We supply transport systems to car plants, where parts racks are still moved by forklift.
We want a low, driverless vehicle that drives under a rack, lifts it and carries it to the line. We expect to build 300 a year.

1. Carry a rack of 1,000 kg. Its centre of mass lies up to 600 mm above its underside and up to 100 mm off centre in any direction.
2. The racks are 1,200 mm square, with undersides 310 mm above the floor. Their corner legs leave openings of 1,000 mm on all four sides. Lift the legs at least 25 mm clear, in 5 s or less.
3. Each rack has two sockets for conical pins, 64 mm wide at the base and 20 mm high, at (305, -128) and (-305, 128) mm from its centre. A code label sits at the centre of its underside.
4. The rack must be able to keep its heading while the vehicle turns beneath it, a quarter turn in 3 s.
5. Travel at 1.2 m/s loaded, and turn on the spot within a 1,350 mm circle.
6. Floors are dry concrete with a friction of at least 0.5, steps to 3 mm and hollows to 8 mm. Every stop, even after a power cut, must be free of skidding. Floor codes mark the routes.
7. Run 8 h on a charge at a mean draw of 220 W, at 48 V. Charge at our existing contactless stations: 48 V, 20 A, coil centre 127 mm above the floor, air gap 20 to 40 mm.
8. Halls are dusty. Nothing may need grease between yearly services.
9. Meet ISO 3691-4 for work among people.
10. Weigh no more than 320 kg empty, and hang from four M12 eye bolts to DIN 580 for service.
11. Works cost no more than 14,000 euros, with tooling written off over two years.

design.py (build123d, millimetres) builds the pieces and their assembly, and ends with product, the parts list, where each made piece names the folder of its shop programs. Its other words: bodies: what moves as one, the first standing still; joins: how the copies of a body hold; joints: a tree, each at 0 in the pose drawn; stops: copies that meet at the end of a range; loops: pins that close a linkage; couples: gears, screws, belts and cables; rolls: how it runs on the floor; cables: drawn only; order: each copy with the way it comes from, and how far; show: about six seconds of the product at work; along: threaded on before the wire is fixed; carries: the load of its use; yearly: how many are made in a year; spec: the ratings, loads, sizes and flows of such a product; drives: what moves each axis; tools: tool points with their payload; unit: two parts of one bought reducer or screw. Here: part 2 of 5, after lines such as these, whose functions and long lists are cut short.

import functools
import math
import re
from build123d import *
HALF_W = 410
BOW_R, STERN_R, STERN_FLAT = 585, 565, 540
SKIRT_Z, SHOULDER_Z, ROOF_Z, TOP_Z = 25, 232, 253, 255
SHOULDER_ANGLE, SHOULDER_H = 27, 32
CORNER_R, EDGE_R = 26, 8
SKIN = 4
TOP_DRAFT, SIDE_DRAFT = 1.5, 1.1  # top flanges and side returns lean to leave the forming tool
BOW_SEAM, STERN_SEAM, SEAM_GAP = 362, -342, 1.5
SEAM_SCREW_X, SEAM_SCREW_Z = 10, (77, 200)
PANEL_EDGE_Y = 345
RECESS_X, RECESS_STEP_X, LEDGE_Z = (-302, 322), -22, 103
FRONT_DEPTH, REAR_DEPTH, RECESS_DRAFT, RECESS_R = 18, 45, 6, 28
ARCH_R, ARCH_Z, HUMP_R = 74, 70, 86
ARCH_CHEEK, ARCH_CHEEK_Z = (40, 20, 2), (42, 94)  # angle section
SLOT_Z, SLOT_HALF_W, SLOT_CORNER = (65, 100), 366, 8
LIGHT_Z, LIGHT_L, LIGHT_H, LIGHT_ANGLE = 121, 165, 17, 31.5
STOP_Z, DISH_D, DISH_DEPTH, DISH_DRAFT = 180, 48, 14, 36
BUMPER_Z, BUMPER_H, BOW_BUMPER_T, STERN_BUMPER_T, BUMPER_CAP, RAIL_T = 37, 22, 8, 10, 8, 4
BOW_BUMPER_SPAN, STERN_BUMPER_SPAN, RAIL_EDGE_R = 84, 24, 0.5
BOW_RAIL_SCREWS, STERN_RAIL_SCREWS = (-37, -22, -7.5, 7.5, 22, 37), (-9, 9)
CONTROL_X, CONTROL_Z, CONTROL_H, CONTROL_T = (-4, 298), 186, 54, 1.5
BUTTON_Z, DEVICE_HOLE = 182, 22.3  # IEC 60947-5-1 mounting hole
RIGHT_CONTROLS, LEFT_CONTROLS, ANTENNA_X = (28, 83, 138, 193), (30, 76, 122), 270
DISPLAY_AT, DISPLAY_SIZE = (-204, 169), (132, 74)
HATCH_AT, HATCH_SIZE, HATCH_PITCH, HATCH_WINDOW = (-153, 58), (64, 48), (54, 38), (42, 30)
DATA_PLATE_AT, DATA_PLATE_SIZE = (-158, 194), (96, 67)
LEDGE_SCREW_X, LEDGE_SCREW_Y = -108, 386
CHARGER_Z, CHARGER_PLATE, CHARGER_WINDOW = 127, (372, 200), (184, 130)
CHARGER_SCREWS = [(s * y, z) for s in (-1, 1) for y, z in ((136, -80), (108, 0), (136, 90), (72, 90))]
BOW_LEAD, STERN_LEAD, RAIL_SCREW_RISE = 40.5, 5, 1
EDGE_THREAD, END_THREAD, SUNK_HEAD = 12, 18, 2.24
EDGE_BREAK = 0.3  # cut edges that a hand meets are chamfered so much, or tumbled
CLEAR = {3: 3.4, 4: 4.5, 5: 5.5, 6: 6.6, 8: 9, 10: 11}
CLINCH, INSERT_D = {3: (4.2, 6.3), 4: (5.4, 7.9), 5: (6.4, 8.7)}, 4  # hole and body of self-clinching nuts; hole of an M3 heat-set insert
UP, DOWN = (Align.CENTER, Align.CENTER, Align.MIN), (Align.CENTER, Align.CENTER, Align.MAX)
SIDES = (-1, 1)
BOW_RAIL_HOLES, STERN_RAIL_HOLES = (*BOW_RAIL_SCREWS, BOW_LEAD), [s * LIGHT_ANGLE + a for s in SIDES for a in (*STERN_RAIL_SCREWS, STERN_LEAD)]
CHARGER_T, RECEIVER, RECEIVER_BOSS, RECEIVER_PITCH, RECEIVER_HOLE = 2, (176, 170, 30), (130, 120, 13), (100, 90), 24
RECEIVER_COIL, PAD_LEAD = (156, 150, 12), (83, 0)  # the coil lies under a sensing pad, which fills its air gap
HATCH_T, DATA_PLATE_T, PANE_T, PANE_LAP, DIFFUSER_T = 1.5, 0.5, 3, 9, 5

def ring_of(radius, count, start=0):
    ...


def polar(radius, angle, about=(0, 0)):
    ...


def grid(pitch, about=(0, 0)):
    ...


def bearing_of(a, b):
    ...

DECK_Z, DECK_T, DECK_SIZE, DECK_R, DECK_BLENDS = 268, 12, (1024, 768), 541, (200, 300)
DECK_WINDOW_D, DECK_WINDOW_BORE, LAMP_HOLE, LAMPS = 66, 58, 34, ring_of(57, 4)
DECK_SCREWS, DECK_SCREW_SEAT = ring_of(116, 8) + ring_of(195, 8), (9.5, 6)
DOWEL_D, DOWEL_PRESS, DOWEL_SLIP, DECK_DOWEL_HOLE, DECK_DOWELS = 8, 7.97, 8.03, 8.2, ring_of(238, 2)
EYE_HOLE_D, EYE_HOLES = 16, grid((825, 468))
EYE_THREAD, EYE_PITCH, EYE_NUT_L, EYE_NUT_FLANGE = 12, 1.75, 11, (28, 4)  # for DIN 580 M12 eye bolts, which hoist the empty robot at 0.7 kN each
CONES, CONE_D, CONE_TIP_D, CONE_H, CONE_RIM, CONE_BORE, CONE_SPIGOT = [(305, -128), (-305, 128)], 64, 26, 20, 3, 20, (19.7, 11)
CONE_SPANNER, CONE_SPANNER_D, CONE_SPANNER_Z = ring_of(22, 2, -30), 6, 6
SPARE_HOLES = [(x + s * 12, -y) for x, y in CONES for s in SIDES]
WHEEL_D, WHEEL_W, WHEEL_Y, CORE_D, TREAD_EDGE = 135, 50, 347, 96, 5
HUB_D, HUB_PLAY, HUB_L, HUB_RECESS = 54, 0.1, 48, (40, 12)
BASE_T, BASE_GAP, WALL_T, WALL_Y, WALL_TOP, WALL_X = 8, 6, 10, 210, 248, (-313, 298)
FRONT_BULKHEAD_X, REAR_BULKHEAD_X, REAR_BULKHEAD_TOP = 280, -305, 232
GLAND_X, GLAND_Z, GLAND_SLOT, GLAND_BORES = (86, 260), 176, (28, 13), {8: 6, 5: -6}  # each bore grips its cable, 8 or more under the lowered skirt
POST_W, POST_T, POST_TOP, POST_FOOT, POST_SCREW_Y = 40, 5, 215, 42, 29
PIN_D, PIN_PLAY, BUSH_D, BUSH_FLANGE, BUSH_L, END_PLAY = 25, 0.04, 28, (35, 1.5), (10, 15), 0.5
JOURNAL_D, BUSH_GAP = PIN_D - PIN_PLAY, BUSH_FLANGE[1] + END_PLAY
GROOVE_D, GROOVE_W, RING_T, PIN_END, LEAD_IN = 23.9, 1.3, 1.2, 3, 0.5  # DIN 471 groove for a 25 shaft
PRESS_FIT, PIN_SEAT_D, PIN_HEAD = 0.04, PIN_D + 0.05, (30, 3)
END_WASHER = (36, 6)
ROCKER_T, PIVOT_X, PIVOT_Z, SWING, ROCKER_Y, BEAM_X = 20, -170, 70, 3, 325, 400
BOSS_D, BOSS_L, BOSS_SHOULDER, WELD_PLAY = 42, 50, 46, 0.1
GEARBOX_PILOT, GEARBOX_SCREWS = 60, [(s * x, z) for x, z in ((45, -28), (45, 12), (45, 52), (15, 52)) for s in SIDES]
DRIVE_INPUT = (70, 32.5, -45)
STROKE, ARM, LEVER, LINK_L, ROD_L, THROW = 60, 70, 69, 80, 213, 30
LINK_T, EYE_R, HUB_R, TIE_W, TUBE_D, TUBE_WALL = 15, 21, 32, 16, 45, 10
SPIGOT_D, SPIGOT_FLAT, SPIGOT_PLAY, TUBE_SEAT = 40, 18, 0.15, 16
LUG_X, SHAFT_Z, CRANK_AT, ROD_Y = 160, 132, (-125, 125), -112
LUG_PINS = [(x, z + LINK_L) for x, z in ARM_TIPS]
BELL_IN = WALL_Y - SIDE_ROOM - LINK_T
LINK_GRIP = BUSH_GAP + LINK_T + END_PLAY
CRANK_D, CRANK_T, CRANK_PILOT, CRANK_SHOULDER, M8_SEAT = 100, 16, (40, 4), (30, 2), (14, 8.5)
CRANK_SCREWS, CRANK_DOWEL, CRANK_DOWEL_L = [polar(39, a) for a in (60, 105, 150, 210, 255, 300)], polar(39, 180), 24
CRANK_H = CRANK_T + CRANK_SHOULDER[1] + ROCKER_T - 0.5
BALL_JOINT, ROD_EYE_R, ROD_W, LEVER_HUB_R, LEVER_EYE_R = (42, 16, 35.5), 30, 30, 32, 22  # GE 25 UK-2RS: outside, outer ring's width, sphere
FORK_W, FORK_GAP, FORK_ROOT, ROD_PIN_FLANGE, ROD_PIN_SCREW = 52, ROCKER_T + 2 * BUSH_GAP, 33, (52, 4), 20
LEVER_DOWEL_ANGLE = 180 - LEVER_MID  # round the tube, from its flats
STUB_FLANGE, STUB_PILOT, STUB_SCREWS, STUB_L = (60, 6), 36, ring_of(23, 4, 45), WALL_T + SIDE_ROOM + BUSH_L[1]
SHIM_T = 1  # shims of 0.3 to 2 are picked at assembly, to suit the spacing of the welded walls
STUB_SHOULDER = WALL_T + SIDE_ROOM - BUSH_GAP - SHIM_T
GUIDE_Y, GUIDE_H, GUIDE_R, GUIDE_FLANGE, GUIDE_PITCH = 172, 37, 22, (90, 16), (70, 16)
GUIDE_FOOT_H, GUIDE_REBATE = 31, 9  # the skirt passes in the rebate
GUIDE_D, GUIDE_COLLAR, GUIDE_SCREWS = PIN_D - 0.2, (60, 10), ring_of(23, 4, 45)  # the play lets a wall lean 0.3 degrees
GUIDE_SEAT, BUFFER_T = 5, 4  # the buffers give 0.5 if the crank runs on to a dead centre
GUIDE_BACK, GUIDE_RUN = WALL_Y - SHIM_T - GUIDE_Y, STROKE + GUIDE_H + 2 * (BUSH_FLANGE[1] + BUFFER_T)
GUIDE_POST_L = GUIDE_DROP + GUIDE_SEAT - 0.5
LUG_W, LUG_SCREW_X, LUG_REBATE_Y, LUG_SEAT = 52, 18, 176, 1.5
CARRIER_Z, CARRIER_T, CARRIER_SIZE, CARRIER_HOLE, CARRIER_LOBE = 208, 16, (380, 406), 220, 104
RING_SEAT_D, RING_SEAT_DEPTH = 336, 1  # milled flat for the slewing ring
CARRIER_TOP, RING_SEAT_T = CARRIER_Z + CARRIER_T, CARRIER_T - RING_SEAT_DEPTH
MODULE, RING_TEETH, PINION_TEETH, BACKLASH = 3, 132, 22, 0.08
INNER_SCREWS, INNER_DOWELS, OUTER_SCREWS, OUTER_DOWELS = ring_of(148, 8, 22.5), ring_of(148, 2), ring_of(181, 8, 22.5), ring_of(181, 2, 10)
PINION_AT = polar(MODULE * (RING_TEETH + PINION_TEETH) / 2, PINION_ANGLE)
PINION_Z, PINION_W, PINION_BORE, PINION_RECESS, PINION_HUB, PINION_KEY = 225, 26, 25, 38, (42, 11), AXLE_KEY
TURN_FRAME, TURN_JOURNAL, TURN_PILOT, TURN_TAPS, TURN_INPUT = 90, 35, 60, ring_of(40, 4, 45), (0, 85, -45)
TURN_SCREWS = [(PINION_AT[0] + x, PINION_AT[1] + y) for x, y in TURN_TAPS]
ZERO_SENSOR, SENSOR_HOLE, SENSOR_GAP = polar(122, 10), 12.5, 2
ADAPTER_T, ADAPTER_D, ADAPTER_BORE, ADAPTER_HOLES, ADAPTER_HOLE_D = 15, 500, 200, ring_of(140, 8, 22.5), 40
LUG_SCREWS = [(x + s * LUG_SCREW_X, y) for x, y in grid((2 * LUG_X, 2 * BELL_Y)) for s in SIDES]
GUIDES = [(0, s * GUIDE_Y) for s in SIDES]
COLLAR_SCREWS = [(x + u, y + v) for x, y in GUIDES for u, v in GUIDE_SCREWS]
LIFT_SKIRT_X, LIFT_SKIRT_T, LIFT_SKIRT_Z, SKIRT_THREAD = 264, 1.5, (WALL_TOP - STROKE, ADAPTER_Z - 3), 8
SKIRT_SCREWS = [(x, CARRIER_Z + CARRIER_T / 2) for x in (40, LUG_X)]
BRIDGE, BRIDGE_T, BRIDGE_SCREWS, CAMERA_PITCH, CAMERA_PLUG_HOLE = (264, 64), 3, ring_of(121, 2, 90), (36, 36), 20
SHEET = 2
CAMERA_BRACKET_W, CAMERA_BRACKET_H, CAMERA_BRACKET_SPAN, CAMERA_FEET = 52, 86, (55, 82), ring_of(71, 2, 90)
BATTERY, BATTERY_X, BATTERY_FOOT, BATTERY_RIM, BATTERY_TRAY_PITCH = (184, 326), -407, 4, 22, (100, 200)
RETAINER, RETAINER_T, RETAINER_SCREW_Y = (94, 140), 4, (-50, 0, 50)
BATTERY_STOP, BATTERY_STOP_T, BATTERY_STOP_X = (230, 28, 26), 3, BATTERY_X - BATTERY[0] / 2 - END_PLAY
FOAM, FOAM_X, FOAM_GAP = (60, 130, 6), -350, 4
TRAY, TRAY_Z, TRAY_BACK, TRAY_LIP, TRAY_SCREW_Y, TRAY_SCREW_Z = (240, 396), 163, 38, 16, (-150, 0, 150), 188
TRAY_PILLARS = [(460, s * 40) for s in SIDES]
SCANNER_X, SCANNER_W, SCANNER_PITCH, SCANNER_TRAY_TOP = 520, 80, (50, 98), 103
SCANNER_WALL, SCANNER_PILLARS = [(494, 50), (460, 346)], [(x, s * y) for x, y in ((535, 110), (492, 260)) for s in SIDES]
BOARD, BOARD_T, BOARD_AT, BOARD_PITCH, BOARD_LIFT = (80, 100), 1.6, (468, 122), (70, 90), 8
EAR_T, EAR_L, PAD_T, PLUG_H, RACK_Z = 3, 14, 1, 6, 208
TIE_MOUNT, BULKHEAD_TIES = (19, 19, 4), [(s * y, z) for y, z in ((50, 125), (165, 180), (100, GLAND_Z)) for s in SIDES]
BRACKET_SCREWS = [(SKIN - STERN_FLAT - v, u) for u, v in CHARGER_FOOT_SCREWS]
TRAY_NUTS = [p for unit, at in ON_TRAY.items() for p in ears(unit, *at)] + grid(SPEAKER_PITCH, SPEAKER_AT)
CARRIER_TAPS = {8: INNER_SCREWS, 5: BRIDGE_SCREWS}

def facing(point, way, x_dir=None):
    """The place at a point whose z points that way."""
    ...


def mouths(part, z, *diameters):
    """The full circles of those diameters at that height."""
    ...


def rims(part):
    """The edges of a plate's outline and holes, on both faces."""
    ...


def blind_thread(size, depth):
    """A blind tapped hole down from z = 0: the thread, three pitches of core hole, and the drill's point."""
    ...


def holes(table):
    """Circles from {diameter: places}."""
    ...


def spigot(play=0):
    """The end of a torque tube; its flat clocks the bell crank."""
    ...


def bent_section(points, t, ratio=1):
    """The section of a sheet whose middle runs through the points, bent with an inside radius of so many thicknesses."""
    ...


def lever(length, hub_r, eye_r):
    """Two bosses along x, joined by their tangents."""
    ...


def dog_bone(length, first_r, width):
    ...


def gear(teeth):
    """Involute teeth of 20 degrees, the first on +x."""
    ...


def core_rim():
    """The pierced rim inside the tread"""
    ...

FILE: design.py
def make_tread():
    """Polyurethane of 95 Shore A, 8 thick, moulded round the core's rim and through its holes; it carries 2.7 kN, and 4 at most."""
    with BuildPart() as part:
        Cylinder(WHEEL_D / 2, WHEEL_W, align=UP)
        fillet(part.edges().filter_by(GeomType.CIRCLE), TREAD_EDGE)
        Cylinder(CORE_D / 2, WHEEL_W, align=UP, mode=Mode.SUBTRACT)
        add(core_rim(), mode=Mode.SUBTRACT)
    return part.part


def make_end_cap():
    with BuildPart() as part:
        Cylinder(END_WASHER[0] / 2, END_WASHER[1], align=UP)
        chamfer(mouths(part.part, END_WASHER[1], END_WASHER[0]), 1)
        with Locations((0, 0, END_WASHER[1])):
            CounterSinkHole(CLEAR[8] / 2, SUNK_HEAD * 8 / 2, counter_sink_angle=90)
    return part.part


# Lift

def make_bell_crank():
    """Its eyes are bored from the outer face after it is welded on the tube."""
    with BuildPart() as part:
        with BuildSketch() as profile:
            add(lever(ARM, HUB_R, EYE_R))
            add(lever(ARM, HUB_R, EYE_R), rotation=-90)
            fillet(profile.vertices().sort_by_distance((HUB_R, -HUB_R))[0], 12)
            add(spigot(SPIGOT_PLAY), mode=Mode.SUBTRACT)
            add(holes({PIN_D: [(ARM, 0), (0, -ARM)]}), mode=Mode.SUBTRACT)
        extrude(amount=LINK_T)
        chamfer(mouths(part.part, LINK_T, PIN_D), LEAD_IN)
    return part.part


def make_drive_lever():
    """A fork of one piece, both eyes bored in one pass; a dowel sets it on the tube for welding."""
    with BuildPart() as part:
        with BuildSketch():
            add(lever(LEVER, LEVER_HUB_R, LEVER_EYE_R))
            add(holes({TUBE_D + WELD_PLAY: [(0, 0)], PIN_D: [(LEVER, 0)]}), mode=Mode.SUBTRACT)
        extrude(amount=FORK_W)
        chamfer(mouths(part.part, 0, PIN_D, TUBE_D + WELD_PLAY), LEAD_IN)
        with Locations((FORK_ROOT, 0, FORK_W / 2)):
            Box(LEVER, 2 * LEVER_HUB_R, FORK_GAP, align=(Align.MIN, Align.CENTER, Align.CENTER), mode=Mode.SUBTRACT)
        extrude(holes({5: [(LEVER - ROD_PIN_SCREW, 0)]}), FORK_W / 2, mode=Mode.SUBTRACT)
        with Locations(facing((0, 0, FORK_W / 2), (-1, 0, 0))):
            Cylinder(DOWEL_PRESS / 2, LEVER_HUB_R + 1, align=UP, mode=Mode.SUBTRACT)
    return part.part


def make_rod_pin():
    with BuildPart() as part:
        Cylinder(ROD_PIN_FLANGE[0] / 2, ROD_PIN_FLANGE[1], align=UP)
        Cylinder(JOURNAL_D / 2, FORK_W, align=DOWN)
        chamfer(mouths(part.part, -FORK_W, JOURNAL_D), 1)
        extrude(holes({CLEAR[5]: [(-ROD_PIN_SCREW, 0)]}), ROD_PIN_FLANGE[1], mode=Mode.SUBTRACT)
    return part.part


def make_torque_tube():
    with BuildPart() as part:
        Cylinder(TUBE_D / 2, 2 * BELL_IN)
        extrude(spigot(), BELL_IN + LINK_T, both=True)
        Cylinder(TUBE_D / 2 - TUBE_WALL, 2 * (BELL_IN + LINK_T), mode=Mode.SUBTRACT)
        with Locations([(0, 0, s * (BELL_IN + LINK_T)) for s in SIDES]):
            Cylinder(BUSH_D / 2, 2 * TUBE_SEAT, mode=Mode.SUBTRACT)
        chamfer([e for s in SIDES for e in mouths(part.part, s * (BELL_IN + LINK_T), BUSH_D)], LEAD_IN)
        with Locations(radial(LEVER_DOWEL_ANGLE, 0, ROD_Y)):
            Cylinder(DOWEL_SLIP / 2, TUBE_D, align=UP, mode=Mode.SUBTRACT)
    return part.part


def make_lift_link():
    with BuildPart() as part:
        with BuildSketch():
            add(lever(LINK_L, EYE_R, EYE_R))
            add(holes({BUSH_D: [(0, 0), (LINK_L, 0)]}), mode=Mode.SUBTRACT)
        extrude(amount=LINK_T)
        chamfer(mouths(part.part, LINK_T, BUSH_D), LEAD_IN)
    return part.part


def make_tie_rod():
    with BuildPart() as part:
        with BuildSketch():
            add(dog_bone(2 * LUG_X, EYE_R, TIE_W))
            add(holes({BUSH_D: [(0, 0), (2 * LUG_X, 0)]}), mode=Mode.SUBTRACT)
        extrude(amount=LINK_T)
        chamfer(mouths(part.part, LINK_T, BUSH_D), LEAD_IN)
    return part.part


def make_connecting_rod():
    with BuildPart() as part:
        with BuildSketch():
            add(dog_bone(ROD_L, ROD_EYE_R, ROD_W))
            add(holes({BALL_JOINT[0] - PRESS_FIT: [(0, 0)], BUSH_D: [(ROD_L, 0)]}), mode=Mode.SUBTRACT)
        extrude(amount=ROCKER_T)
        chamfer(mouths(part.part, ROCKER_T, BUSH_D, BALL_JOINT[0] - PRESS_FIT), LEAD_IN)
    return part.part


def make_link_pin():
    """Pressed through its plate from outside, and captive between its head and the circlip."""
    length = LINK_GRIP + GROOVE_W + PIN_END
    with BuildPart() as part:
        Cylinder(JOURNAL_D / 2, length, align=UP)
        Cylinder(PIN_SEAT_D / 2, LINK_T, align=DOWN)
        with Locations((0, 0, -LINK_T)):
            Cylinder(PIN_HEAD[0] / 2, PIN_HEAD[1], align=DOWN)
        chamfer(mouths(part.part, length, JOURNAL_D), 1)
        with Locations((0, 0, LINK_GRIP)):
            Cylinder(PIN_D, GROOVE_W, align=UP, mode=Mode.SUBTRACT)
            Cylinder(GROOVE_D / 2, GROOVE_W, align=UP)
    return part.part


def make_stub_shaft():
    with BuildPart() as part:
        Cylinder(STUB_FLANGE[0] / 2, STUB_FLANGE[1], align=UP)
        Cylinder((STUB_PILOT - PIN_PLAY) / 2, STUB_SHOULDER, align=DOWN)
        Cylinder(JOURNAL_D / 2, STUB_L, align=DOWN)
        chamfer(mouths(part.part, -STUB_L, JOURNAL_D), 1)
        chamfer(mouths(part.part, -STUB_SHOULDER, STUB_PILOT - PIN_PLAY), LEAD_IN)
        with Locations([(x, y, STUB_FLANGE[1]) for x, y in STUB_SCREWS]):
            CounterSinkHole(CLEAR[5] / 2, SUNK_HEAD * 5 / 2, counter_sink_angle=90)
    return part.part


def make_crank():
    with BuildPart() as part:
        Cylinder(CRANK_D / 2, CRANK_T, align=UP)
        Cylinder(CRANK_PILOT[0] / 2, CRANK_PILOT[1], align=DOWN)
        with Locations((THROW, 0, 0)):
            Cylinder(CRANK_SHOULDER[0] / 2, CRANK_T + CRANK_SHOULDER[1], align=UP)
            Cylinder(PIN_D / 2, CRANK_H, align=UP)
        chamfer(mouths(part.part, CRANK_H, PIN_D) + mouths(part.part, -CRANK_PILOT[1], CRANK_PILOT[0]), LEAD_IN)
        with Locations((THROW, 0, CRANK_H)):
            add(blind_thread(8, END_THREAD), mode=Mode.SUBTRACT)
        with Locations([(x, y, CRANK_T) for x, y in CRANK_SCREWS]):
            CounterBoreHole(CLEAR[8] / 2, M8_SEAT[0] / 2, M8_SEAT[1])
        extrude(holes({DOWEL_PRESS: [CRANK_DOWEL]}), CRANK_T, mode=Mode.SUBTRACT)
        chamfer(mouths(part.part, CRANK_T, DOWEL_PRESS), LEAD_IN)
    return part.part


def make_guide_block():
    with BuildPart() as part:
        with BuildSketch() as plan:
            Circle(GUIDE_R)
            with Locations((0, GUIDE_BACK)):
                Rectangle(2 * GUIDE_R, GUIDE_BACK, align=(Align.CENTER, Align.MAX))
                Rectangle(*GUIDE_FLANGE, align=(Align.CENTER, Align.MAX))
            fillet([v for v in plan.vertices() if v.Y > 1 and abs(v.X) < GUIDE_R + 1], 6.5)
            Circle(BUSH_D / 2, mode=Mode.SUBTRACT)
        extrude(amount=GUIDE_H)
        chamfer(mouths(part.part, GUIDE_H, BUSH_D) + mouths(part.part, 0, BUSH_D), LEAD_IN)
        with Locations((0, GUIDE_BACK, GUIDE_FOOT_H)):
            Box(GUIDE_FLANGE[0], 2 * GUIDE_REBATE, GUIDE_H, align=UP, mode=Mode.SUBTRACT)
        with BuildSketch(Plane.XZ):
            add(holes({CLEAR[8]: grid(GUIDE_PITCH, (0, GUIDE_FOOT_H / 2))}))
        extrude(amount=-GUIDE_BACK, mode=Mode.SUBTRACT)
    return part.part


def make_guide_shim():
    with BuildPart() as part:
        with BuildSketch():
            RectangleRounded(GUIDE_FLANGE[0], GUIDE_FOOT_H, 2)
            add(holes({CLEAR[8]: grid(GUIDE_PITCH)}), mode=Mode.SUBTRACT)
        extrude(amount=SHIM_T)
    return part.part


def make_guide_post():
    """Four screws keep its collar shut on the carrier to 270 N m; the deck's peak torque gives 200 at most."""
    with BuildPart() as part:
        Cylinder(GUIDE_D / 2, GUIDE_RUN, align=UP)
        with Locations((0, 0, GUIDE_RUN)):
            Cylinder(GUIDE_COLLAR[0] / 2, GUIDE_COLLAR[1], align=UP)
            Cylinder(JOURNAL_D / 2, GUIDE_POST_L - GUIDE_RUN, align=UP)
        chamfer(mouths(part.part, 0, GUIDE_D) + mouths(part.part, GUIDE_POST_L, JOURNAL_D), 1)
        extrude(holes({6: GUIDE_SCREWS}), GUIDE_POST_L, mode=Mode.SUBTRACT)
        with Locations(Rot(X=180)):
            add(blind_thread(8, END_THREAD), mode=Mode.SUBTRACT)
    return part.part


def make_carrier_lug():
    """Its top is milled and the eye is bored from it, so that the four pins lie level and at one height."""
    rise = CARRIER_Z + LUG_SEAT - LUG_PINS[0][1]
    with BuildPart() as part:
        with BuildSketch() as profile:
            with Locations((0, rise)):
                Rectangle(LUG_W, rise + EYE_R, align=(Align.CENTER, Align.MAX))
            fillet(profile.vertices().group_by(Axis.Y)[0], EYE_R)
            Circle(PIN_D / 2, mode=Mode.SUBTRACT)
        extrude(amount=LINK_T)
        chamfer(mouths(part.part, LINK_T, PIN_D), LEAD_IN)
        with Locations([facing((s * LUG_SCREW_X, rise, LINK_T / 2), (0, 1, 0)) for s in SIDES]):
            add(blind_thread(6, EDGE_THREAD), mode=Mode.SUBTRACT)
    return part.part


def lug_rebates():
    """Under the carrier's corners: each lug is swung in up to the shoulder."""
    size = 2 * LUG_W
    with BuildSketch(mode=Mode.PRIVATE) as sketch:
        with GridLocations(2 * LUG_X - LUG_W + size, 2 * LUG_REBATE_Y + LUG_W, 2, 2):
            RectangleRounded(size, LUG_W, 11)
    return sketch.sketch


def make_carrier():
    with BuildPart() as part:
        with BuildSketch() as plan:
            RectangleRounded(*CARRIER_SIZE, 4)
            SlotCenterPoint((LUG_X, PINION_AT[1]), PINION_AT, CARRIER_LOBE)
            fillet([v for v in plan.vertices() if abs(abs(v.X) - CARRIER_SIZE[0] / 2) < 0.01 and abs(v.Y) < GUIDE_Y], 15)
            split(bisect_by=Plane.YZ.offset(LIFT_SKIRT_X - 1), keep=Keep.BOTTOM)
            add(holes({CARRIER_HOLE: [(0, 0)], TURN_PILOT: [PINION_AT], CLEAR[6]: LUG_SCREWS, SENSOR_HOLE: [ZERO_SENSOR], DOWEL_PRESS: INNER_DOWELS}), mode=Mode.SUBTRACT)
        extrude(amount=CARRIER_T)
        with Locations((0, 0, CARRIER_T)):
            Cylinder(RING_SEAT_D / 2, RING_SEAT_DEPTH, align=DOWN, mode=Mode.SUBTRACT)
        chamfer(mouths(part.part, CARRIER_T, TURN_PILOT) + mouths(part.part, RING_SEAT_T, DOWEL_PRESS), LEAD_IN)
        extrude(holes(CARRIER_TAPS), CARRIER_T, mode=Mode.SUBTRACT)
        extrude(holes({PIN_D: GUIDES}), GUIDE_SEAT, mode=Mode.SUBTRACT)
        extrude(lug_rebates(), LUG_SEAT, mode=Mode.SUBTRACT)
        for places, sunk in ((COLLAR_SCREWS, RING_SEAT_DEPTH), (TURN_SCREWS, 0)):
            with Locations([(x, y, CARRIER_T) for x, y in places]):
                CounterSinkHole(CLEAR[6] / 2, SUNK_HEAD * 6 / 2 + sunk, counter_sink_angle=90)
        with Locations([Pos(Z=-CARRIER_Z) * place for place in SKIRT_TAPS]):
            add(blind_thread(4, SKIRT_THREAD), mode=Mode.SUBTRACT)
    return part.part


def make_lift_skirt():
    """Two halves wall in the carrier and the deck's gears, and fill the hatchway over the whole stroke. Its x is the robot's height."""
    t, reach = LIFT_SKIRT_T, LIFT_SKIRT_X + LIFT_SKIRT_T
    side = (CARRIER_SIZE[1] + t) / 2
    with BuildPart() as part:
        with BuildSketch(Plane.YZ.offset(LIFT_SKIRT_Z[0])):
            add(bent_section([(-side, reach - END_PLAY), (-side, t / 2), (side, t / 2), (side, reach - END_PLAY)], t))
        extrude(amount=LIFT_SKIRT_Z[1] - LIFT_SKIRT_Z[0])
        with BuildSketch(Plane.XZ):
            add(holes({CLEAR[5]: [(z, reach - x) for x, z in SKIRT_SCREWS], PIN_HEAD[0] + 3: [(LUG_PINS[1][1], reach - LUG_X)]}))
        extrude(amount=side + t, both=True, mode=Mode.SUBTRACT)
    return part.part


# Deck and its drive

def make_pinion():
    with BuildPart() as part:
        with BuildSketch():
            add(gear(PINION_TEETH))
        extrude(amount=PINION_W)
        Cylinder(PINION_HUB[0] / 2, PINION_HUB[1], align=DOWN)
        with Locations((0, 0, PINION_W)):
            CounterBoreHole(PINION_BORE / 2, PINION_RECESS / 2, END_WASHER[1])
        chamfer(mouths(part.part, -PINION_HUB[1], PINION_BORE), LEAD_IN)
        Box(PINION_BORE / 2 + PINION_KEY[4], PINION_KEY[0], 2 * PINION_W, align=(Align.MIN, Align.CENTER, Align.CENTER), mode=Mode.SUBTRACT)
    return part.part


def make_ring_adapter():
    with BuildPart() as part:
        with BuildSketch():
            Circle(ADAPTER_D / 2)
            add(holes({ADAPTER_BORE: [(0, 0)], ADAPTER_HOLE_D: ADAPTER_HOLES, DOWEL_PRESS: DECK_DOWELS + OUTER_DOWELS, 5: DECK_SCREWS, 8: [ZERO_SENSOR]}), mode=Mode.SUBTRACT)
        extrude(amount=ADAPTER_T)
        chamfer(mouths(part.part, ADAPTER_T, DOWEL_PRESS), LEAD_IN)
        with Locations([(x, y, ADAPTER_T) for x, y in OUTER_SCREWS]):
            CounterBoreHole(CLEAR[8] / 2, M8_SEAT[0] / 2, M8_SEAT[1])
    return part.part


def make_deck():
    with BuildPart() as part:
        with BuildSketch() as plan:
            Circle(DECK_R)
            Rectangle(*DECK_SIZE, mode=Mode.INTERSECT)
            fillet([v for v in plan.vertices() if abs(v.Y) > DECK_SIZE[1] / 2 - 0.01], DECK_BLENDS[0])
            fillet([v for v in plan.vertices() if abs(v.X) > DECK_SIZE[0] / 2 - 0.01], DECK_BLENDS[1])
            add(holes({LAMP_HOLE: LAMPS, CONE_BORE: CONES, EYE_HOLE_D: EYE_HOLES, DECK_DOWEL_HOLE: DECK_DOWELS, 6: SPARE_HOLES}), mode=Mode.SUBTRACT)
        extrude(amount=DECK_T)
        with Locations((0, 0, DECK_T)):
            CounterBoreHole(DECK_WINDOW_BORE / 2, DECK_WINDOW_D / 2, PANE_T)
            with Locations(DECK_SCREWS):
                CounterBoreHole(CLEAR[5] / 2, DECK_SCREW_SEAT[0] / 2, DECK_SCREW_SEAT[1])
        chamfer(rims(part.part), EDGE_BREAK)
    return part.part


def make_hoist_nut():
    """Knurled, and pressed into the deck from below. An eye bolt's collar seats on the deck; its shank of 20.5 has 15 of steel thread and ends 1.8 over the covers"""
    with BuildPart() as part:
        Cylinder(EYE_NUT_FLANGE[0] / 2, EYE_NUT_FLANGE[1], align=DOWN)
        Cylinder((EYE_HOLE_D + PRESS_FIT) / 2, EYE_NUT_L, align=UP)
        chamfer(mouths(part.part, EYE_NUT_L, EYE_HOLE_D + PRESS_FIT), LEAD_IN)
        Hole(EYE_THREAD / 2)
    return part.part


def make_deck_window():
    with BuildPart() as part:
        Cylinder(DECK_WINDOW_D / 2 - 0.3, PANE_T, align=UP)
    return part.part


def make_locating_cone():
    with BuildPart() as part:
        with BuildSketch(Plane.XZ):
            r, depth = CONE_SPIGOT[0] / 2, CONE_SPIGOT[1]
            Polygon((0, -depth), (r - 1, -depth), (r, 1 - depth), (r, 0), (CONE_D / 2, 0), (CONE_D / 2, CONE_RIM), (CONE_TIP_D / 2, CONE_H), (0, CONE_H), align=None)
        revolve()
        with Locations([(x, y, CONE_SPANNER_Z) for x, y in CONE_SPANNER]):
            Cylinder(CONE_SPANNER_D / 2, CONE_H, align=UP, mode=Mode.SUBTRACT)
        with Locations(facing((0, 0, -depth), (0, 0, -1))):
            add(blind_thread(8, END_THREAD), mode=Mode.SUBTRACT)
    return part.part


# Trays and brackets for the electrics

def make_camera_bridge():
    with BuildPart() as part:
        with BuildSketch():
            SlotOverall(*BRIDGE, rotation=90)
            add(holes({CAMERA_PLUG_HOLE: [(0, 0)], CLEAR[5]: BRIDGE_SCREWS, CLEAR[4]: grid(CAMERA_PITCH)}), mode=Mode.SUBTRACT)
        extrude(amount=BRIDGE_T)
    return part.part


def make_camera_bracket():
    leg, toe = CAMERA_BRACKET_SPAN
    half = [(leg, SHEET / 2), (leg, SHEET / 2 - CAMERA_BRACKET_H), (toe, SHEET / 2 - CAMERA_BRACKET_H)]
    with BuildPart() as part:
        with BuildSketch(Plane.YZ):
            add(bent_section([(-y, z) for y, z in half[::-1]] + half, SHEET))
        extrude(amount=CAMERA_BRACKET_W / 2, both=True)
        extrude(holes({CAMERA_PLUG_HOLE: [(0, 0)], CLEAR[6]: CAMERA_FEET, CLEAR[4]: grid(CAMERA_PITCH)}), CAMERA_BRACKET_H, both=True, mode=Mode.SUBTRACT)
    return part.part


def flange(length, height):
    """A flange of thin sheet that rises from a flat's edge: the edge lies along x, the flat on its -y side."""
    with BuildPart(mode=Mode.PRIVATE) as part:
        with BuildSketch(Plane.YZ):
            add(bent_section([(-1, SHEET / 2), (1.5 * SHEET, SHEET / 2), (1.5 * SHEET, height)], SHEET))
        extrude(amount=length / 2, both=True)
    return part.part


def make_battery_tray():
    """Open astern: with the stern cover, the stop and the charger bracket off, the pack slides out under the lowered deck."""
    size = (BATTERY[0] - SHEET, BATTERY[1] - SHEET)
    with BuildPart() as part:
        with BuildSketch():
            Rectangle(*size)
            add(holes({CLEAR[5]: grid(BATTERY_TRAY_PITCH)}), mode=Mode.SUBTRACT)
        extrude(amount=SHEET)
        for k in (0, 2, 3):
            with Locations(Rot(Z=90 * k) * Pos(0, size[1 - k % 2] / 2)):
                add(flange(size[k % 2], BATTERY_RIM))
    return part.part


def make_battery_retainer():
    with BuildPart() as part:
        with BuildSketch():
            with Locations((9, 0)):
                RectangleRounded(*RETAINER, 6, align=(Align.MAX, Align.CENTER))
            add(holes({CLEAR[5]: [(0, y) for y in RETAINER_SCREW_Y]}), mode=Mode.SUBTRACT)
        extrude(amount=RETAINER_T)
    return part.part


def make_battery_stop():
    (width, foot, height), t = BATTERY_STOP, BATTERY_STOP_T
    with BuildPart() as part:
        with BuildSketch(Plane.YZ):
            add(bent_section([(-foot, t / 2), (-t / 2, t / 2), (-t / 2, height)], t))
        extrude(amount=width / 2, both=True)
        extrude(holes({CLEAR[6]: [(y, x - BATTERY_STOP_X) for x, y in BRACKET_SCREWS]}), t, mode=Mode.SUBTRACT)
    return part.part


def make_electronics_tray():
    back = FRONT_BULKHEAD_X + WALL_T
    with BuildPart() as part:
        with BuildSketch(Plane.XZ):
            x0, x1 = back + SHEET / 2, back + TRAY[0]
            add(bent_section([(x0, TRAY_BACK), (x0, SHEET / 2), (x1, SHEET / 2), (x1, TRAY_LIP)], SHEET))
        extrude(amount=TRAY[1] / 2, both=True)
        extrude(holes({CLEAR[6]: TRAY_PILLARS, CLINCH[4][0]: TRAY_NUTS, CLINCH[3][0]: grid(BOARD_PITCH, BOARD_AT)}), SHEET, mode=Mode.SUBTRACT)
        with BuildSketch(Plane.YZ.offset(back)):
            add(holes({CLEAR[6]: [(y, TRAY_SCREW_Z - TRAY_Z) for y in TRAY_SCREW_Y]}))
        extrude(amount=SHEET, mode=Mode.SUBTRACT)
    return part.part


def make_slot_liner():
    """Floor and back walls of the bow's slot."""
    (x0, y0), (x1, y1) = SCANNER_WALL
    lean = bearing_of(*SCANNER_WALL) - 90
    half = [polar(200, lean, (x1, y1)), (x1, y1), (x0, y0), polar(6, lean, (x0, y0))]
    with BuildPart() as part:
        with BuildSketch():
            Polygon(*half, *[(x, -y) for x, y in half[::-1]], align=None)
            Circle(BOW_R - BASE_GAP, mode=Mode.INTERSECT)
            with Locations((SCANNER_X, 0)):
                RectangleRounded(SCANNER_W + 4, SCANNER_W + 4, 10, mode=Mode.SUBTRACT)
            add(holes({CLEAR[5]: SCANNER_PILLARS}), mode=Mode.SUBTRACT)
        extrude(amount=SHEET)
        with Locations([Pos((x0 + x1) / 2, s * (y0 + y1) / 2) * Rot(Z=90 + s * lean) for s in SIDES]):
            add(flange(math.dist(*SCANNER_WALL), SCANNER_TRAY_TOP - SLOT_Z[0] + SHEET))
    return part.part


def make_io_board():
    with BuildPart() as part:
        with BuildSketch():
            Rectangle(*BOARD)
            add(holes({3.2: grid(BOARD_PITCH)}), mode=Mode.SUBTRACT)
        extrude(amount=BOARD_T)
    return part.part


# Panels, panes and rails on the covers

def control_panel(side, controls):
    """Its x is the robot's on the right side, and runs aft on the left."""
    with BuildPart() as part:
        with BuildSketch():
            with Locations((-side * sum(CONTROL_X) / 2, CONTROL_Z)):
                SlotOverall(CONTROL_X[1] - CONTROL_X[0], CONTROL_H)
            add(holes({DEVICE_HOLE: [(-side * x, BUTTON_Z) for x in controls] + [(-side * ANTENNA_X, CONTROL_Z)]}), mode=Mode.SUBTRACT)
        extrude(amount=CONTROL_T)
    return part.part


def make_right_control_panel():
    return control_panel(-1, RIGHT_CONTROLS)


def make_left_control_panel():
    return control_panel(1, LEFT_CONTROLS)


def make_service_hatch():
    with BuildPart() as part:
        with BuildSketch():
            RectangleRounded(*HATCH_SIZE, 4)
            add(holes({CLEAR[3]: grid(HATCH_PITCH)}), mode=Mode.SUBTRACT)
        extrude(amount=HATCH_T)
    return part.part


def make_arch_cheek():
    """The wheel arch's side wall, taped behind the panel"""
    depth, lap, t = ARCH_CHEEK
    with BuildPart() as part:
        with BuildSketch():
            Rectangle(depth, t, align=Align.MIN)
            Rectangle(t, lap, align=Align.MIN)
        extrude(amount=(ARCH_CHEEK_Z[1] - ARCH_CHEEK_Z[0]) / 2, both=True)
    return part.part


def make_data_plate():
    with BuildPart() as part:
        with BuildSketch():
            RectangleRounded(*DATA_PLATE_SIZE, 2)
        extrude(amount=DATA_PLATE_T)
    return part.part


def make_display_window():
    with BuildPart() as part:
        with BuildSketch():
            RectangleRounded(DISPLAY_SIZE[0] + 2 * PANE_LAP, DISPLAY_SIZE[1] + 2 * PANE_LAP, 8)
        extrude(amount=PANE_T)
    return part.part


def make_charger_plate():
    with BuildPart() as part:
        with BuildSketch():
            RectangleRounded(*CHARGER_PLATE, 8)
            add(holes({CLEAR[5]: CHARGER_SCREWS + grid(RECEIVER_PITCH), RECEIVER_HOLE: [(0, 0)], CLEAR[4]: [PAD_LEAD]}), mode=Mode.SUBTRACT)
        extrude(amount=CHARGER_T)
    return part.part


def curved_strip(inner_r, thickness, length, height):
    """A strip with round ends, curved about z, its middle on +x."""
    with BuildPart() as part:
        with BuildSketch(Plane.YZ):
            SlotOverall(length, height)
        extrude(amount=inner_r + 2 * thickness)
        Cylinder(inner_r + thickness, 2 * height, rotation=(0, 0, 180), mode=Mode.INTERSECT)
        Cylinder(inner_r, 2 * height, rotation=(0, 0, 180), mode=Mode.SUBTRACT)
    return part.part

def diffuser(radius):
    """Bent hot from a flat strip, so its ends stand square to the curve."""
    inner = radius - SKIN
    end = math.degrees((LIGHT_L - LIGHT_H) / 2 / (inner + DIFFUSER_T / 2))
    with BuildPart() as part:
        with BuildSketch(*[radial(s * end, inner - 1, 0) for s in SIDES]):
            Circle(LIGHT_H / 2)
        extrude(amount=DIFFUSER_T + 2)
        with BuildSketch():
            Polygon((0, 0), polar(2 * radius, -end), polar(2 * radius, end), align=None)
        extrude(amount=LIGHT_H / 2, both=True)
        Cylinder(inner + DIFFUSER_T, 2 * LIGHT_H, rotation=(0, 0, 180), mode=Mode.INTERSECT)
        Cylinder(inner, 2 * LIGHT_H, rotation=(0, 0, 180), mode=Mode.SUBTRACT)
    return part.part


def make_bow_diffuser():
    return diffuser(BOW_R)


def make_stern_diffuser():
    return diffuser(STERN_R)


def bumper_rail(radius, span, screws, lead):
    """Rolled from round-edged flat bar."""
    with BuildPart() as part:
        with BuildSketch(Plane.XZ.rotated((0, 0, -span / 2))):
            with Locations((radius + RAIL_T / 2, 0)):
                RectangleRounded(RAIL_T, BUMPER_H, RAIL_EDGE_R)
        revolve(revolution_arc=span)
        for d, angles in ((4, screws), (CLEAR[4], [lead])):
            with Locations([radial(a, radius, RAIL_SCREW_RISE) for a in angles]):
                Cylinder(d / 2, 4 * RAIL_T, mode=Mode.SUBTRACT)
    return part.part


def make_bow_rail():
    return bumper_rail(BOW_R, BOW_BUMPER_SPAN, BOW_RAIL_SCREWS, BOW_LEAD)


def make_stern_rail():
    return bumper_rail(STERN_R, STERN_BUMPER_SPAN, STERN_RAIL_SCREWS, STERN_LEAD)


# Covers

def radial(angle, radius, z):
    """The plane that touches an end cover at that angle: x along the skin, y up, z outward."""
    out = Vector(1, 0, 0).rotate(Axis.Z, angle)
    return Plane(out * radius + Vector(0, 0, z), x_dir=Vector(0, 0, 1).cross(out), z_dir=out)


@functools.cache
def end_body(radius, flat, seam, inset, bottom=0):
    """The solid under an end cover's skin, or under its inner face, with the end toward +x."""
    knee = SHOULDER_Z - inset * math.tan(math.radians(SHOULDER_ANGLE / 2))
    with BuildPart() as body:
        with BuildSketch(Plane.XY.offset(bottom)) as plan:
            with Locations(Rot(Z=180)):
                Circle(radius - inset)
            half = [(x, HALF_W - inset - (x - seam - POST_W / 2) * math.tan(math.radians(SIDE_DRAFT))) for x in (seam - 100, flat - inset)]
            Polygon(*[(x, -y) for x, y in half], *half[::-1], align=None, mode=Mode.INTERSECT)
            fillet(plan.vertices(), CORNER_R - inset)
        extrude(amount=knee + SHOULDER_H - bottom)
        top = body.faces().sort_by(Axis.Z)[-1]
        chamfer(top.edges(), SHOULDER_H * math.tan(math.radians(SHOULDER_ANGLE)), SHOULDER_H, reference=top)
        roof = Plane((min(radius, flat), 0, ROOF_Z - inset), z_dir=Vector(0, 0, 1).rotate(Axis.Y, TOP_DRAFT))
        split(bisect_by=roof, keep=Keep.BOTTOM)
        fillet(body.faces().sort_by(Axis.Z)[-1].edges(), EDGE_R - inset)
        fillet([e for e in body.edges() if abs(e.center().Z - knee) < 0.01], 2 * EDGE_R - inset)
        dish = radial(LIGHT_ANGLE, radius - DISH_DEPTH - inset, STOP_Z)
        floor = DISH_D / 2 + inset * math.tan(math.radians(45 - DISH_DRAFT / 2))
        with Locations(dish):
            Cone(floor, floor + 20 * math.tan(math.radians(DISH_DRAFT)), 20, align=UP, mode=Mode.SUBTRACT)
        for reach, size in (((floor + 3, floor + 20), 8 - inset), ((floor - 0.1, floor + 0.1), 4 + inset)):
            fillet([e for e in body.edges() if all(reach[0] < (e @ t - dish.origin).length < reach[1] for t in (0, 0.5, 1))], size)
    return body.part


def end_cover(radius, flat, seam, rail_screws):
    """The shell that bow and stern share: light windows, stop button hole, seam and bumper screw holes."""
    with BuildPart() as cover:
        add(end_body(radius, flat, seam, 0))
        add(end_body(radius, flat, seam, SKIN, -5), mode=Mode.SUBTRACT)
        split(bisect_by=Plane.XY.offset(SKIRT_Z))
        split(bisect_by=Plane.YZ.offset(seam + SEAM_GAP / 2))
        with BuildSketch(*[radial(a, radius, LIGHT_Z) for a in (-LIGHT_ANGLE, LIGHT_ANGLE)]):
            SlotOverall(LIGHT_L + 1, LIGHT_H + 0.6)
        with BuildSketch(radial(LIGHT_ANGLE, radius, STOP_Z)):
            Circle(DEVICE_HOLE / 2)
        extrude(amount=-25, mode=Mode.SUBTRACT)
        with BuildSketch(*[radial(a, radius + 2, BUMPER_Z + RAIL_SCREW_RISE) for a in rail_screws]):
            Circle(CLEAR[4] / 2)
        extrude(amount=-10, mode=Mode.SUBTRACT)
        with BuildSketch(Plane.XZ):
            with Locations([(seam + SEAM_SCREW_X, z) for z in SEAM_SCREW_Z]):
                Circle(CLEAR[6] / 2)
        extrude(amount=HALF_W + 1, both=True, mode=Mode.SUBTRACT)
    return cover.part


def make_bow_cover():
    with BuildPart() as cover:
        add(end_cover(BOW_R, BOW_R + 10, BOW_SEAM, BOW_RAIL_HOLES))
        with BuildSketch(Plane.YZ):
            with Locations((0, sum(SLOT_Z) / 2)):
                RectangleRounded(2 * SLOT_HALF_W, SLOT_Z[1] - SLOT_Z[0], SLOT_CORNER)
        extrude(amount=BOW_R + 1, mode=Mode.SUBTRACT)
    return cover.part


def make_stern_cover():
    with BuildPart() as cover:
        add(end_cover(STERN_R, STERN_FLAT, -STERN_SEAM, STERN_RAIL_HOLES))
        with BuildSketch(radial(0, STERN_FLAT, CHARGER_Z)):
            RectangleRounded(*CHARGER_WINDOW, 8)
            with Locations(CHARGER_SCREWS):
                Circle(CLEAR[6] / 2)
        extrude(amount=-10, mode=Mode.SUBTRACT)
    return cover.part


def recess(end, depth, inset):
    """One step of a side recess, sunk from the right side's face."""
    grow = inset * math.tan(math.radians(45 - RECESS_DRAFT / 2))
    with BuildPart() as room:
        with BuildSketch(Plane.XZ.offset(HALF_W - inset)) as mouth:
            with Locations((RECESS_X[0] - grow, LEDGE_Z - grow)):
                Rectangle(RECESS_X[1] - RECESS_X[0] + 2 * grow, 250, align=Align.MIN)
            fillet(mouth.vertices(), RECESS_R + grow)
            with Locations((0, ARCH_Z)):
                Circle(HUMP_R - grow, mode=Mode.SUBTRACT)
            fillet(mouth.vertices().filter_by_position(Axis.X, -HUMP_R, HUMP_R), 14 + grow)
        extrude(amount=-depth, taper=RECESS_DRAFT)
        if end < RECESS_X[1]:
            split(bisect_by=Plane((end + grow, inset - HALF_W, 0), z_dir=Vector(-1, 0, 0).rotate(Axis.Z, RECESS_DRAFT)))
    return room.part


def creases(part, convex):
    """The sharp outside or inside edges round a side recess."""
    sides = {}
    for face in part.faces():
        for edge in face.edges():
            sides.setdefault(edge, []).append(face)
    found = []
    for edge, faces in sides.items():
        at = edge @ 0.5
        if len(faces) == 2 and STERN_SEAM < at.X < BOW_SEAM and at.Z > ARCH_Z and at.Y < -PANEL_EDGE_Y:
            a, b = (face.normal_at(at) for face in faces)
            if a.dot(b) < 0.99 and part.is_inside(at + (a - b).normalized() / 2) != convex:
                found.append(edge)
    return found


@functools.cache
def side_body(inset, bottom=0):
    """The solid under the right side panel's skin, or under its inner face."""
    knee = SHOULDER_Z - inset * math.tan(math.radians(SHOULDER_ANGLE / 2))
    top, face = TOP_Z + 1 - inset, inset - HALF_W
    brow = face + (top - knee) * math.tan(math.radians(SHOULDER_ANGLE))
    with BuildPart() as body:
        with BuildSketch(Plane.YZ.offset(STERN_SEAM - 30)) as section:
            Polygon((face, bottom), (brow + 90, bottom), (brow + 90, top + 90 * math.tan(math.radians(TOP_DRAFT))), (brow, top), (face, knee), align=None)
            fillet(section.vertices().sort_by_distance((brow, top))[0], EDGE_R - inset)
            fillet(section.vertices().sort_by_distance((face, knee))[0], 2 * EDGE_R - inset)
        extrude(amount=BOW_SEAM - STERN_SEAM + 60)
        add(recess(RECESS_X[1], FRONT_DEPTH, inset), mode=Mode.SUBTRACT)
        add(recess(RECESS_STEP_X, REAR_DEPTH, inset), mode=Mode.SUBTRACT)
        fillet(creases(body.part, True), 6.5 - inset)
        fillet(creases(body.part, False), 3 + inset)
    return body.part


def side_face(side, depth, x, z):
    """A plane on the left (1) or right (-1) side panel, that deep under its face, with z outward."""
    return Plane((x, side * (HALF_W - depth), z), x_dir=(-side, 0, 0), z_dir=(0, side, 0))


def ledge(side):
    """The plane of the recess's ledge at its screw."""
    rise = (HALF_W - LEDGE_SCREW_Y) * math.tan(math.radians(RECESS_DRAFT))
    return Plane((LEDGE_SCREW_X, side * LEDGE_SCREW_Y, LEDGE_Z + rise), x_dir=(1, 0, 0), z_dir=Vector(0, 0, 1).rotate(Axis.X, -side * RECESS_DRAFT))


def side_panel(controls):
    """The shell that both sides share, as it lies on the right."""
    with BuildPart() as panel:
        add(side_body(0))
        add(side_body(SKIN, -5), mode=Mode.SUBTRACT)
        with Locations((STERN_SEAM + SEAM_GAP / 2, -PANEL_EDGE_Y - 100, SKIRT_Z)):
            Box(BOW_SEAM - STERN_SEAM - SEAM_GAP, 100, 300, align=Align.MIN, mode=Mode.INTERSECT)
        with BuildSketch(Plane.XZ):
            SlotCenterPoint((0, 0), (0, ARCH_Z), 2 * ARCH_R)
            with Locations([(x, z) for x in (STERN_SEAM + SEAM_SCREW_X, BOW_SEAM - SEAM_SCREW_X) for z in SEAM_SCREW_Z]):
                Circle(CLEAR[6] / 2)
            with Locations([(x, BUTTON_Z) for x in controls] + [(ANTENNA_X, CONTROL_Z)]):
                Circle(DEVICE_HOLE / 2)
        extrude(amount=HALF_W + 1, mode=Mode.SUBTRACT)
        with Locations(ledge(-1)):
            Cylinder(CLEAR[8] / 2, 12, mode=Mode.SUBTRACT)
    return panel.part


def make_right_panel():
    with BuildPart() as panel:
        add(side_panel(RIGHT_CONTROLS))
        with BuildSketch(side_face(-1, 0, *HATCH_AT)):
            RectangleRounded(*HATCH_WINDOW, 5)
            with GridLocations(*HATCH_PITCH, 2, 2):
                Circle(INSERT_D / 2)
        extrude(amount=-10, mode=Mode.SUBTRACT)
    return panel.part


def make_left_panel():
    with BuildPart() as panel:
        mirror(side_panel(LEFT_CONTROLS), Plane.XZ)
        with BuildSketch(side_face(1, REAR_DEPTH, *DISPLAY_AT)):
            RectangleRounded(*DISPLAY_SIZE, 7)
        extrude(amount=-10, mode=Mode.SUBTRACT)
    return panel.part


# Standard parts

CAP_HEADS = {3: (5.5, 2.5), 4: (7, 3), 5: (8.5, 4), 6: (10, 5), 8: (13, 6), 10: (16, 8)}
BUTTON_HEADS = {3: (5.7, 2), 4: (7.6, 2.5), 5: (9.5, 3), 6: (10.5, 4), 8: (14, 5)}


def hexagon(across, z0, z1):
    with BuildPart(mode=Mode.PRIVATE) as part:
        with BuildSketch(Plane.XY.offset(z0)):
            RegularPolygon(across / 2, 6, major_radius=False)
        extrude(amount=z1 - z0)
    return part.part


@functools.cache
def make_cap_screw(d, length):
    with BuildPart() as part:
        Cylinder(CAP_HEADS[d][0] / 2, d, align=UP)
        Cylinder(d / 2, length, align=DOWN)
        add(hexagon(CAP_HEADS[d][1], 0.45 * d, d), mode=Mode.SUBTRACT)
    return part.part


@functools.cache
def make_button_screw(d, length):
    r, h = BUTTON_HEADS[d][0] / 2, 0.55 * d
    with BuildPart() as part:
        with BuildSketch(Plane.XZ):
            with BuildLine():
                Polyline((0.4 * r, h), (0, h), (0, -length), (d / 2, -length), (d / 2, 0), (r, 0), (r, 0.15 * h))
                ThreePointArc((r, 0.15 * h), (0.77 * r, 0.63 * h), (0.4 * r, h))
            make_face()
        revolve()
        add(hexagon(BUTTON_HEADS[d][1], 0.4 * h, h), mode=Mode.SUBTRACT)
    return part.part


@functools.cache
def make_sunk_screw(d, length):
    with BuildPart() as part:
        Cone(d / 2, SUNK_HEAD * d / 2, (SUNK_HEAD - 1) * d / 2, align=DOWN)
        Cylinder(d / 2, length, align=DOWN)
        add(hexagon(BUTTON_HEADS[d][1], -0.44 * d, 0), mode=Mode.SUBTRACT)
    return part.part


def make_ledge_washer():
    with BuildPart() as part:
        with BuildSketch():
            RectangleRounded(LEDGE_WASHER[0], LEDGE_WASHER[0], 2)
            Circle(LEDGE_WASHER[1] / 2, mode=Mode.SUBTRACT)
        extrude(amount=LEDGE_WASHER[2])
    return part.part


def make_clinch_nut(d):
    with BuildPart() as part:
        Cylinder(CLINCH[d][1] / 2, 2, align=UP)
        Cylinder(CLINCH[d][0] / 2, 0.9, align=DOWN)
        Hole(d / 2)
    return part.part


def make_insert():
    with BuildPart() as part:
        Cylinder(INSERT_D / 2, SKIN, align=DOWN)
        Hole(3 / 2)
    return part.part


def make_set_screw():
    with BuildPart() as part:
        Cylinder(3, 10, align=DOWN)
        add(hexagon(3, -3.9, 0), mode=Mode.SUBTRACT)
    return part.part


@functools.cache
def make_nut(d, across, height):
    with BuildPart() as part:
        add(hexagon(across, 0, height))
        Hole(d / 2)
    return part.part


@functools.cache
def make_dowel(length):
    with BuildPart() as part:
        Cylinder(DOWEL_D / 2, length, align=UP)
        chamfer(part.edges().filter_by(GeomType.CIRCLE), 0.8)
    return part.part


def make_key(width, height, length):
    with BuildPart(mode=Mode.PRIVATE) as part:
        with BuildSketch(Plane.YZ):
            SlotOverall(length, width, rotation=90)
        extrude(amount=height)
    return part.part


def make_sleeve(outside, bore, height):
    with BuildPart(mode=Mode.PRIVATE) as part:
        Cylinder(outside / 2, height, align=UP)
        Hole(bore / 2)
    return part.part


@functools.cache
def make_bush(length):
    with BuildPart() as part:
        Cylinder(BUSH_FLANGE[0] / 2, BUSH_FLANGE[1], align=UP)
        Cylinder((BUSH_D + PRESS_FIT) / 2, length, align=DOWN)
        chamfer(mouths(part.part, -length, BUSH_D + PRESS_FIT), LEAD_IN)
        Hole(PIN_D / 2)
    return part.part


@functools.cache
def make_retaining_ring():
    with BuildPart() as part:
        with BuildSketch():
            with Locations((-0.6, 0)):
                Circle(GROOVE_D / 2 + 2.4)
            with Locations((GROOVE_D / 2 + 1.4, 0)):
                RectangleRounded(6, 11, 1.5)
                Rectangle(10, 1.5, mode=Mode.SUBTRACT)
            add(holes({GROOVE_D: [(0, 0)], 2: [(GROOVE_D / 2 + 2, s * 3) for s in SIDES]}), mode=Mode.SUBTRACT)
        extrude(amount=RING_T)
    return part.part


def make_grommet(opening, bore=None):
    lip, bore = offset(opening, 2), bore or offset(opening, -1)
    with BuildPart() as part:
        extrude(lip, WALL_T / 2 + 1.2, both=True)
        extrude(lip - opening, WALL_T / 2, both=True, mode=Mode.SUBTRACT)
        extrude(bore, WALL_T, both=True, mode=Mode.SUBTRACT)
    return part.part


def make_clamping_grommet():
    return make_grommet(SlotOverall(*GLAND_SLOT), holes({d: [(x, 0)] for d, x in GLAND_BORES.items()}))


def make_lead_grommet(wall):
    with BuildPart() as part:
        Cylinder(CLEAR[4] / 2, wall)
        with Locations([(0, 0, s * (wall + 1) / 2) for s in SIDES]):
            Cylinder(2.9, 1)
        Hole(1.6)
    return part.part


def make_tie_mount():
    with BuildPart() as part:
        Box(*TIE_MOUNT[:2], 1.5, align=UP)
        Box(10, 10, TIE_MOUNT[2], align=UP)
        with Locations((0, 0, 1.5)):
            Box(10, 4, 1.5, align=UP, mode=Mode.SUBTRACT)
            Box(4, 10, 1.5, align=UP, mode=Mode.SUBTRACT)
    return part.part


def make_foam_pad():
    with BuildPart() as part:
        Box(*FOAM, align=DOWN)
    return part.part


def make_pillar(height):
    with BuildPart() as part:
        add(hexagon(10, 0, height))
        Cylinder(2.5, 7, align=DOWN)
        with Locations((0, 0, height)):
            Cylinder(2.5, 12, align=DOWN, mode=Mode.SUBTRACT)
    return part.part


def make_ball_joint_inner():
    with BuildPart() as part:
        Sphere(BALL_JOINT[2] / 2 - 0.04)
        Cylinder(BALL_JOINT[0], ROCKER_T, mode=Mode.INTERSECT)
        Hole(PIN_D / 2)
    return part.part


def make_ball_joint_outer():
    with BuildPart() as part:
        Cylinder(BALL_JOINT[0] / 2, BALL_JOINT[1])
        Sphere(BALL_JOINT[2] / 2, mode=Mode.SUBTRACT)
    return part.part


# Gearmotors, casters and slewing ring, bought

# Servo motors: frame, lengths of stator, brake and encoder, rotor and shaft diameters. The flange lies on z = 0, the body below.
SERVO_750, SERVO_400 = (80, 85, 35, 22, 44, 19), (60, 75, 33, 22, 32, 14)


def motor_sockets(servo):
    """Of the stator, the encoder and the brake's release."""
    return [(servo[0] / 2 + 12, 0, z - servo[1]) for z in (14, -servo[2] - servo[3] / 2, -servo[2] / 2)]


def speed_socket(servo):
    """Of a safety encoder's second output, on the motor's tail."""
    return 0, 0, -sum(servo[1:4]) - PLUG_H


def motor_section(frame):
    with BuildSketch(mode=Mode.PRIVATE) as sketch:
        Rectangle(frame, frame)
        with GridLocations(frame, frame, 2, 2):
            RectangleRounded(frame / 3, frame / 3, frame / 16, mode=Mode.SUBTRACT)
    return sketch.sketch


@functools.cache
def make_stator(servo):
    frame, length, _, _, rotor, shaft = servo
    with BuildPart() as part:
        extrude(motor_section(frame), -length)
        with BuildSketch():
            RectangleRounded(frame, frame, 5)
        extrude(amount=-8)
        with Locations([(x, y, -8) for x, y in ring_of(0.565 * frame, 4, 45)]):
            Cylinder(frame / 16, 5, align=DOWN)
        with Locations(motor_sockets(servo)[0]):
            Box(14, 20, 20, align=(Align.MAX, Align.CENTER, Align.CENTER))
        Hole(shaft / 2 + 0.05)
        with Locations((0, 0, -length / 2)):
            Cylinder(rotor / 2 + 0.5, length - 24, mode=Mode.SUBTRACT)
    return part.part


def make_rotor(servo, reach, pinion):
    """Rotor and shaft, with the blank of the gearbox's input pinion on its end."""
    _, length, brake, encoder, rotor, shaft = servo
    with BuildPart() as part:
        with Locations((0, 0, reach)):
            Cylinder(shaft / 2, reach + length + brake + encoder / 2, align=DOWN)
            Cylinder(pinion / 2, 24, align=DOWN)
        with Locations((0, 0, -length / 2)):
            Cylinder(rotor / 2, length - 24.4)
    return part.part


@functools.cache
def make_brake(servo, release=False):
    with BuildPart() as part:
        with BuildSketch(Plane.XY.offset(-servo[1])):
            add(motor_section(servo[0]))
            Circle(servo[5] / 2 + 0.5, mode=Mode.SUBTRACT)
        extrude(amount=-servo[2])
        if release:
            with Locations(motor_sockets(servo)[2]):
                Box(14, 12, 12, align=(Align.MAX, Align.CENTER, Align.CENTER))
    return part.part


@functools.cache
def make_encoder(servo, safe=False):
    with BuildPart() as part:
        with Locations((0, 0, -servo[1] - servo[2])):
            Cylinder(servo[0] / 2 - 3, servo[3], align=DOWN)
            fillet(part.edges().sort_by(Axis.Z)[0], 4)
            Cylinder(servo[5] / 2 + 0.5, servo[3] / 2 + 1, align=DOWN, mode=Mode.SUBTRACT)
        with Locations(motor_sockets(servo)[1]):
            Box(18, 16, 14, align=(Align.MAX, Align.CENTER, Align.CENTER))
        if safe:
            with Locations(speed_socket(servo)):
                Cylinder(7, PLUG_H, align=UP)
    return part.part


AXLE_SHOULDER, AXLE_L = WHEEL_Y - ROCKER_Y + ROCKER_T / 2, HUB_L - HUB_RECESS[1] - 1
OUTPUT_BEARING, OUTPUT_BEARING_Z, LIP_SEAL, LIP_SEAL_Z = (55, 35, 14), (-80, -16), (47, 35, 7), 4


@functools.cache
def make_right_gearbox():
    """16:1 hypoid gearbox: its face lies on z = 0, its output points to +z, its motor to +x."""
    with BuildPart() as part:
        with BuildSketch():
            with Locations((0, 17.5)):
                RectangleRounded(112, 120, 10)
        extrude(amount=-88)
        with BuildSketch(Plane.XY.offset(-88)):
            with Locations((0, 56)):
                with GridLocations(32, 1, 3, 1):
                    RectangleRounded(26, 28, 5)
        extrude(amount=12, mode=Mode.SUBTRACT)
        Cylinder(GEARBOX_PILOT / 2 - 0.02, 12, align=UP)
        with Locations(facing(DRIVE_INPUT, (-1, 0, 0))):
            Box(80, 80, 16, align=UP)
            Cylinder(14, 64, align=UP, mode=Mode.SUBTRACT)
        for d, z0, z1 in ((78, -32, -18), (40, -82, 0), (LIP_SEAL[0], -2, 12), *((OUTPUT_BEARING[0], z, z + OUTPUT_BEARING[2]) for z in OUTPUT_BEARING_Z)):
            with Locations((0, 0, z0)):
                Cylinder(d / 2, z1 - z0, align=UP, mode=Mode.SUBTRACT)
        extrude(holes({8: GEARBOX_SCREWS}), -18, mode=Mode.SUBTRACT)
    return part.part


def make_left_gearbox():
    with BuildPart() as part:
        mirror(make_right_gearbox(), Plane.XZ)
    return part.part
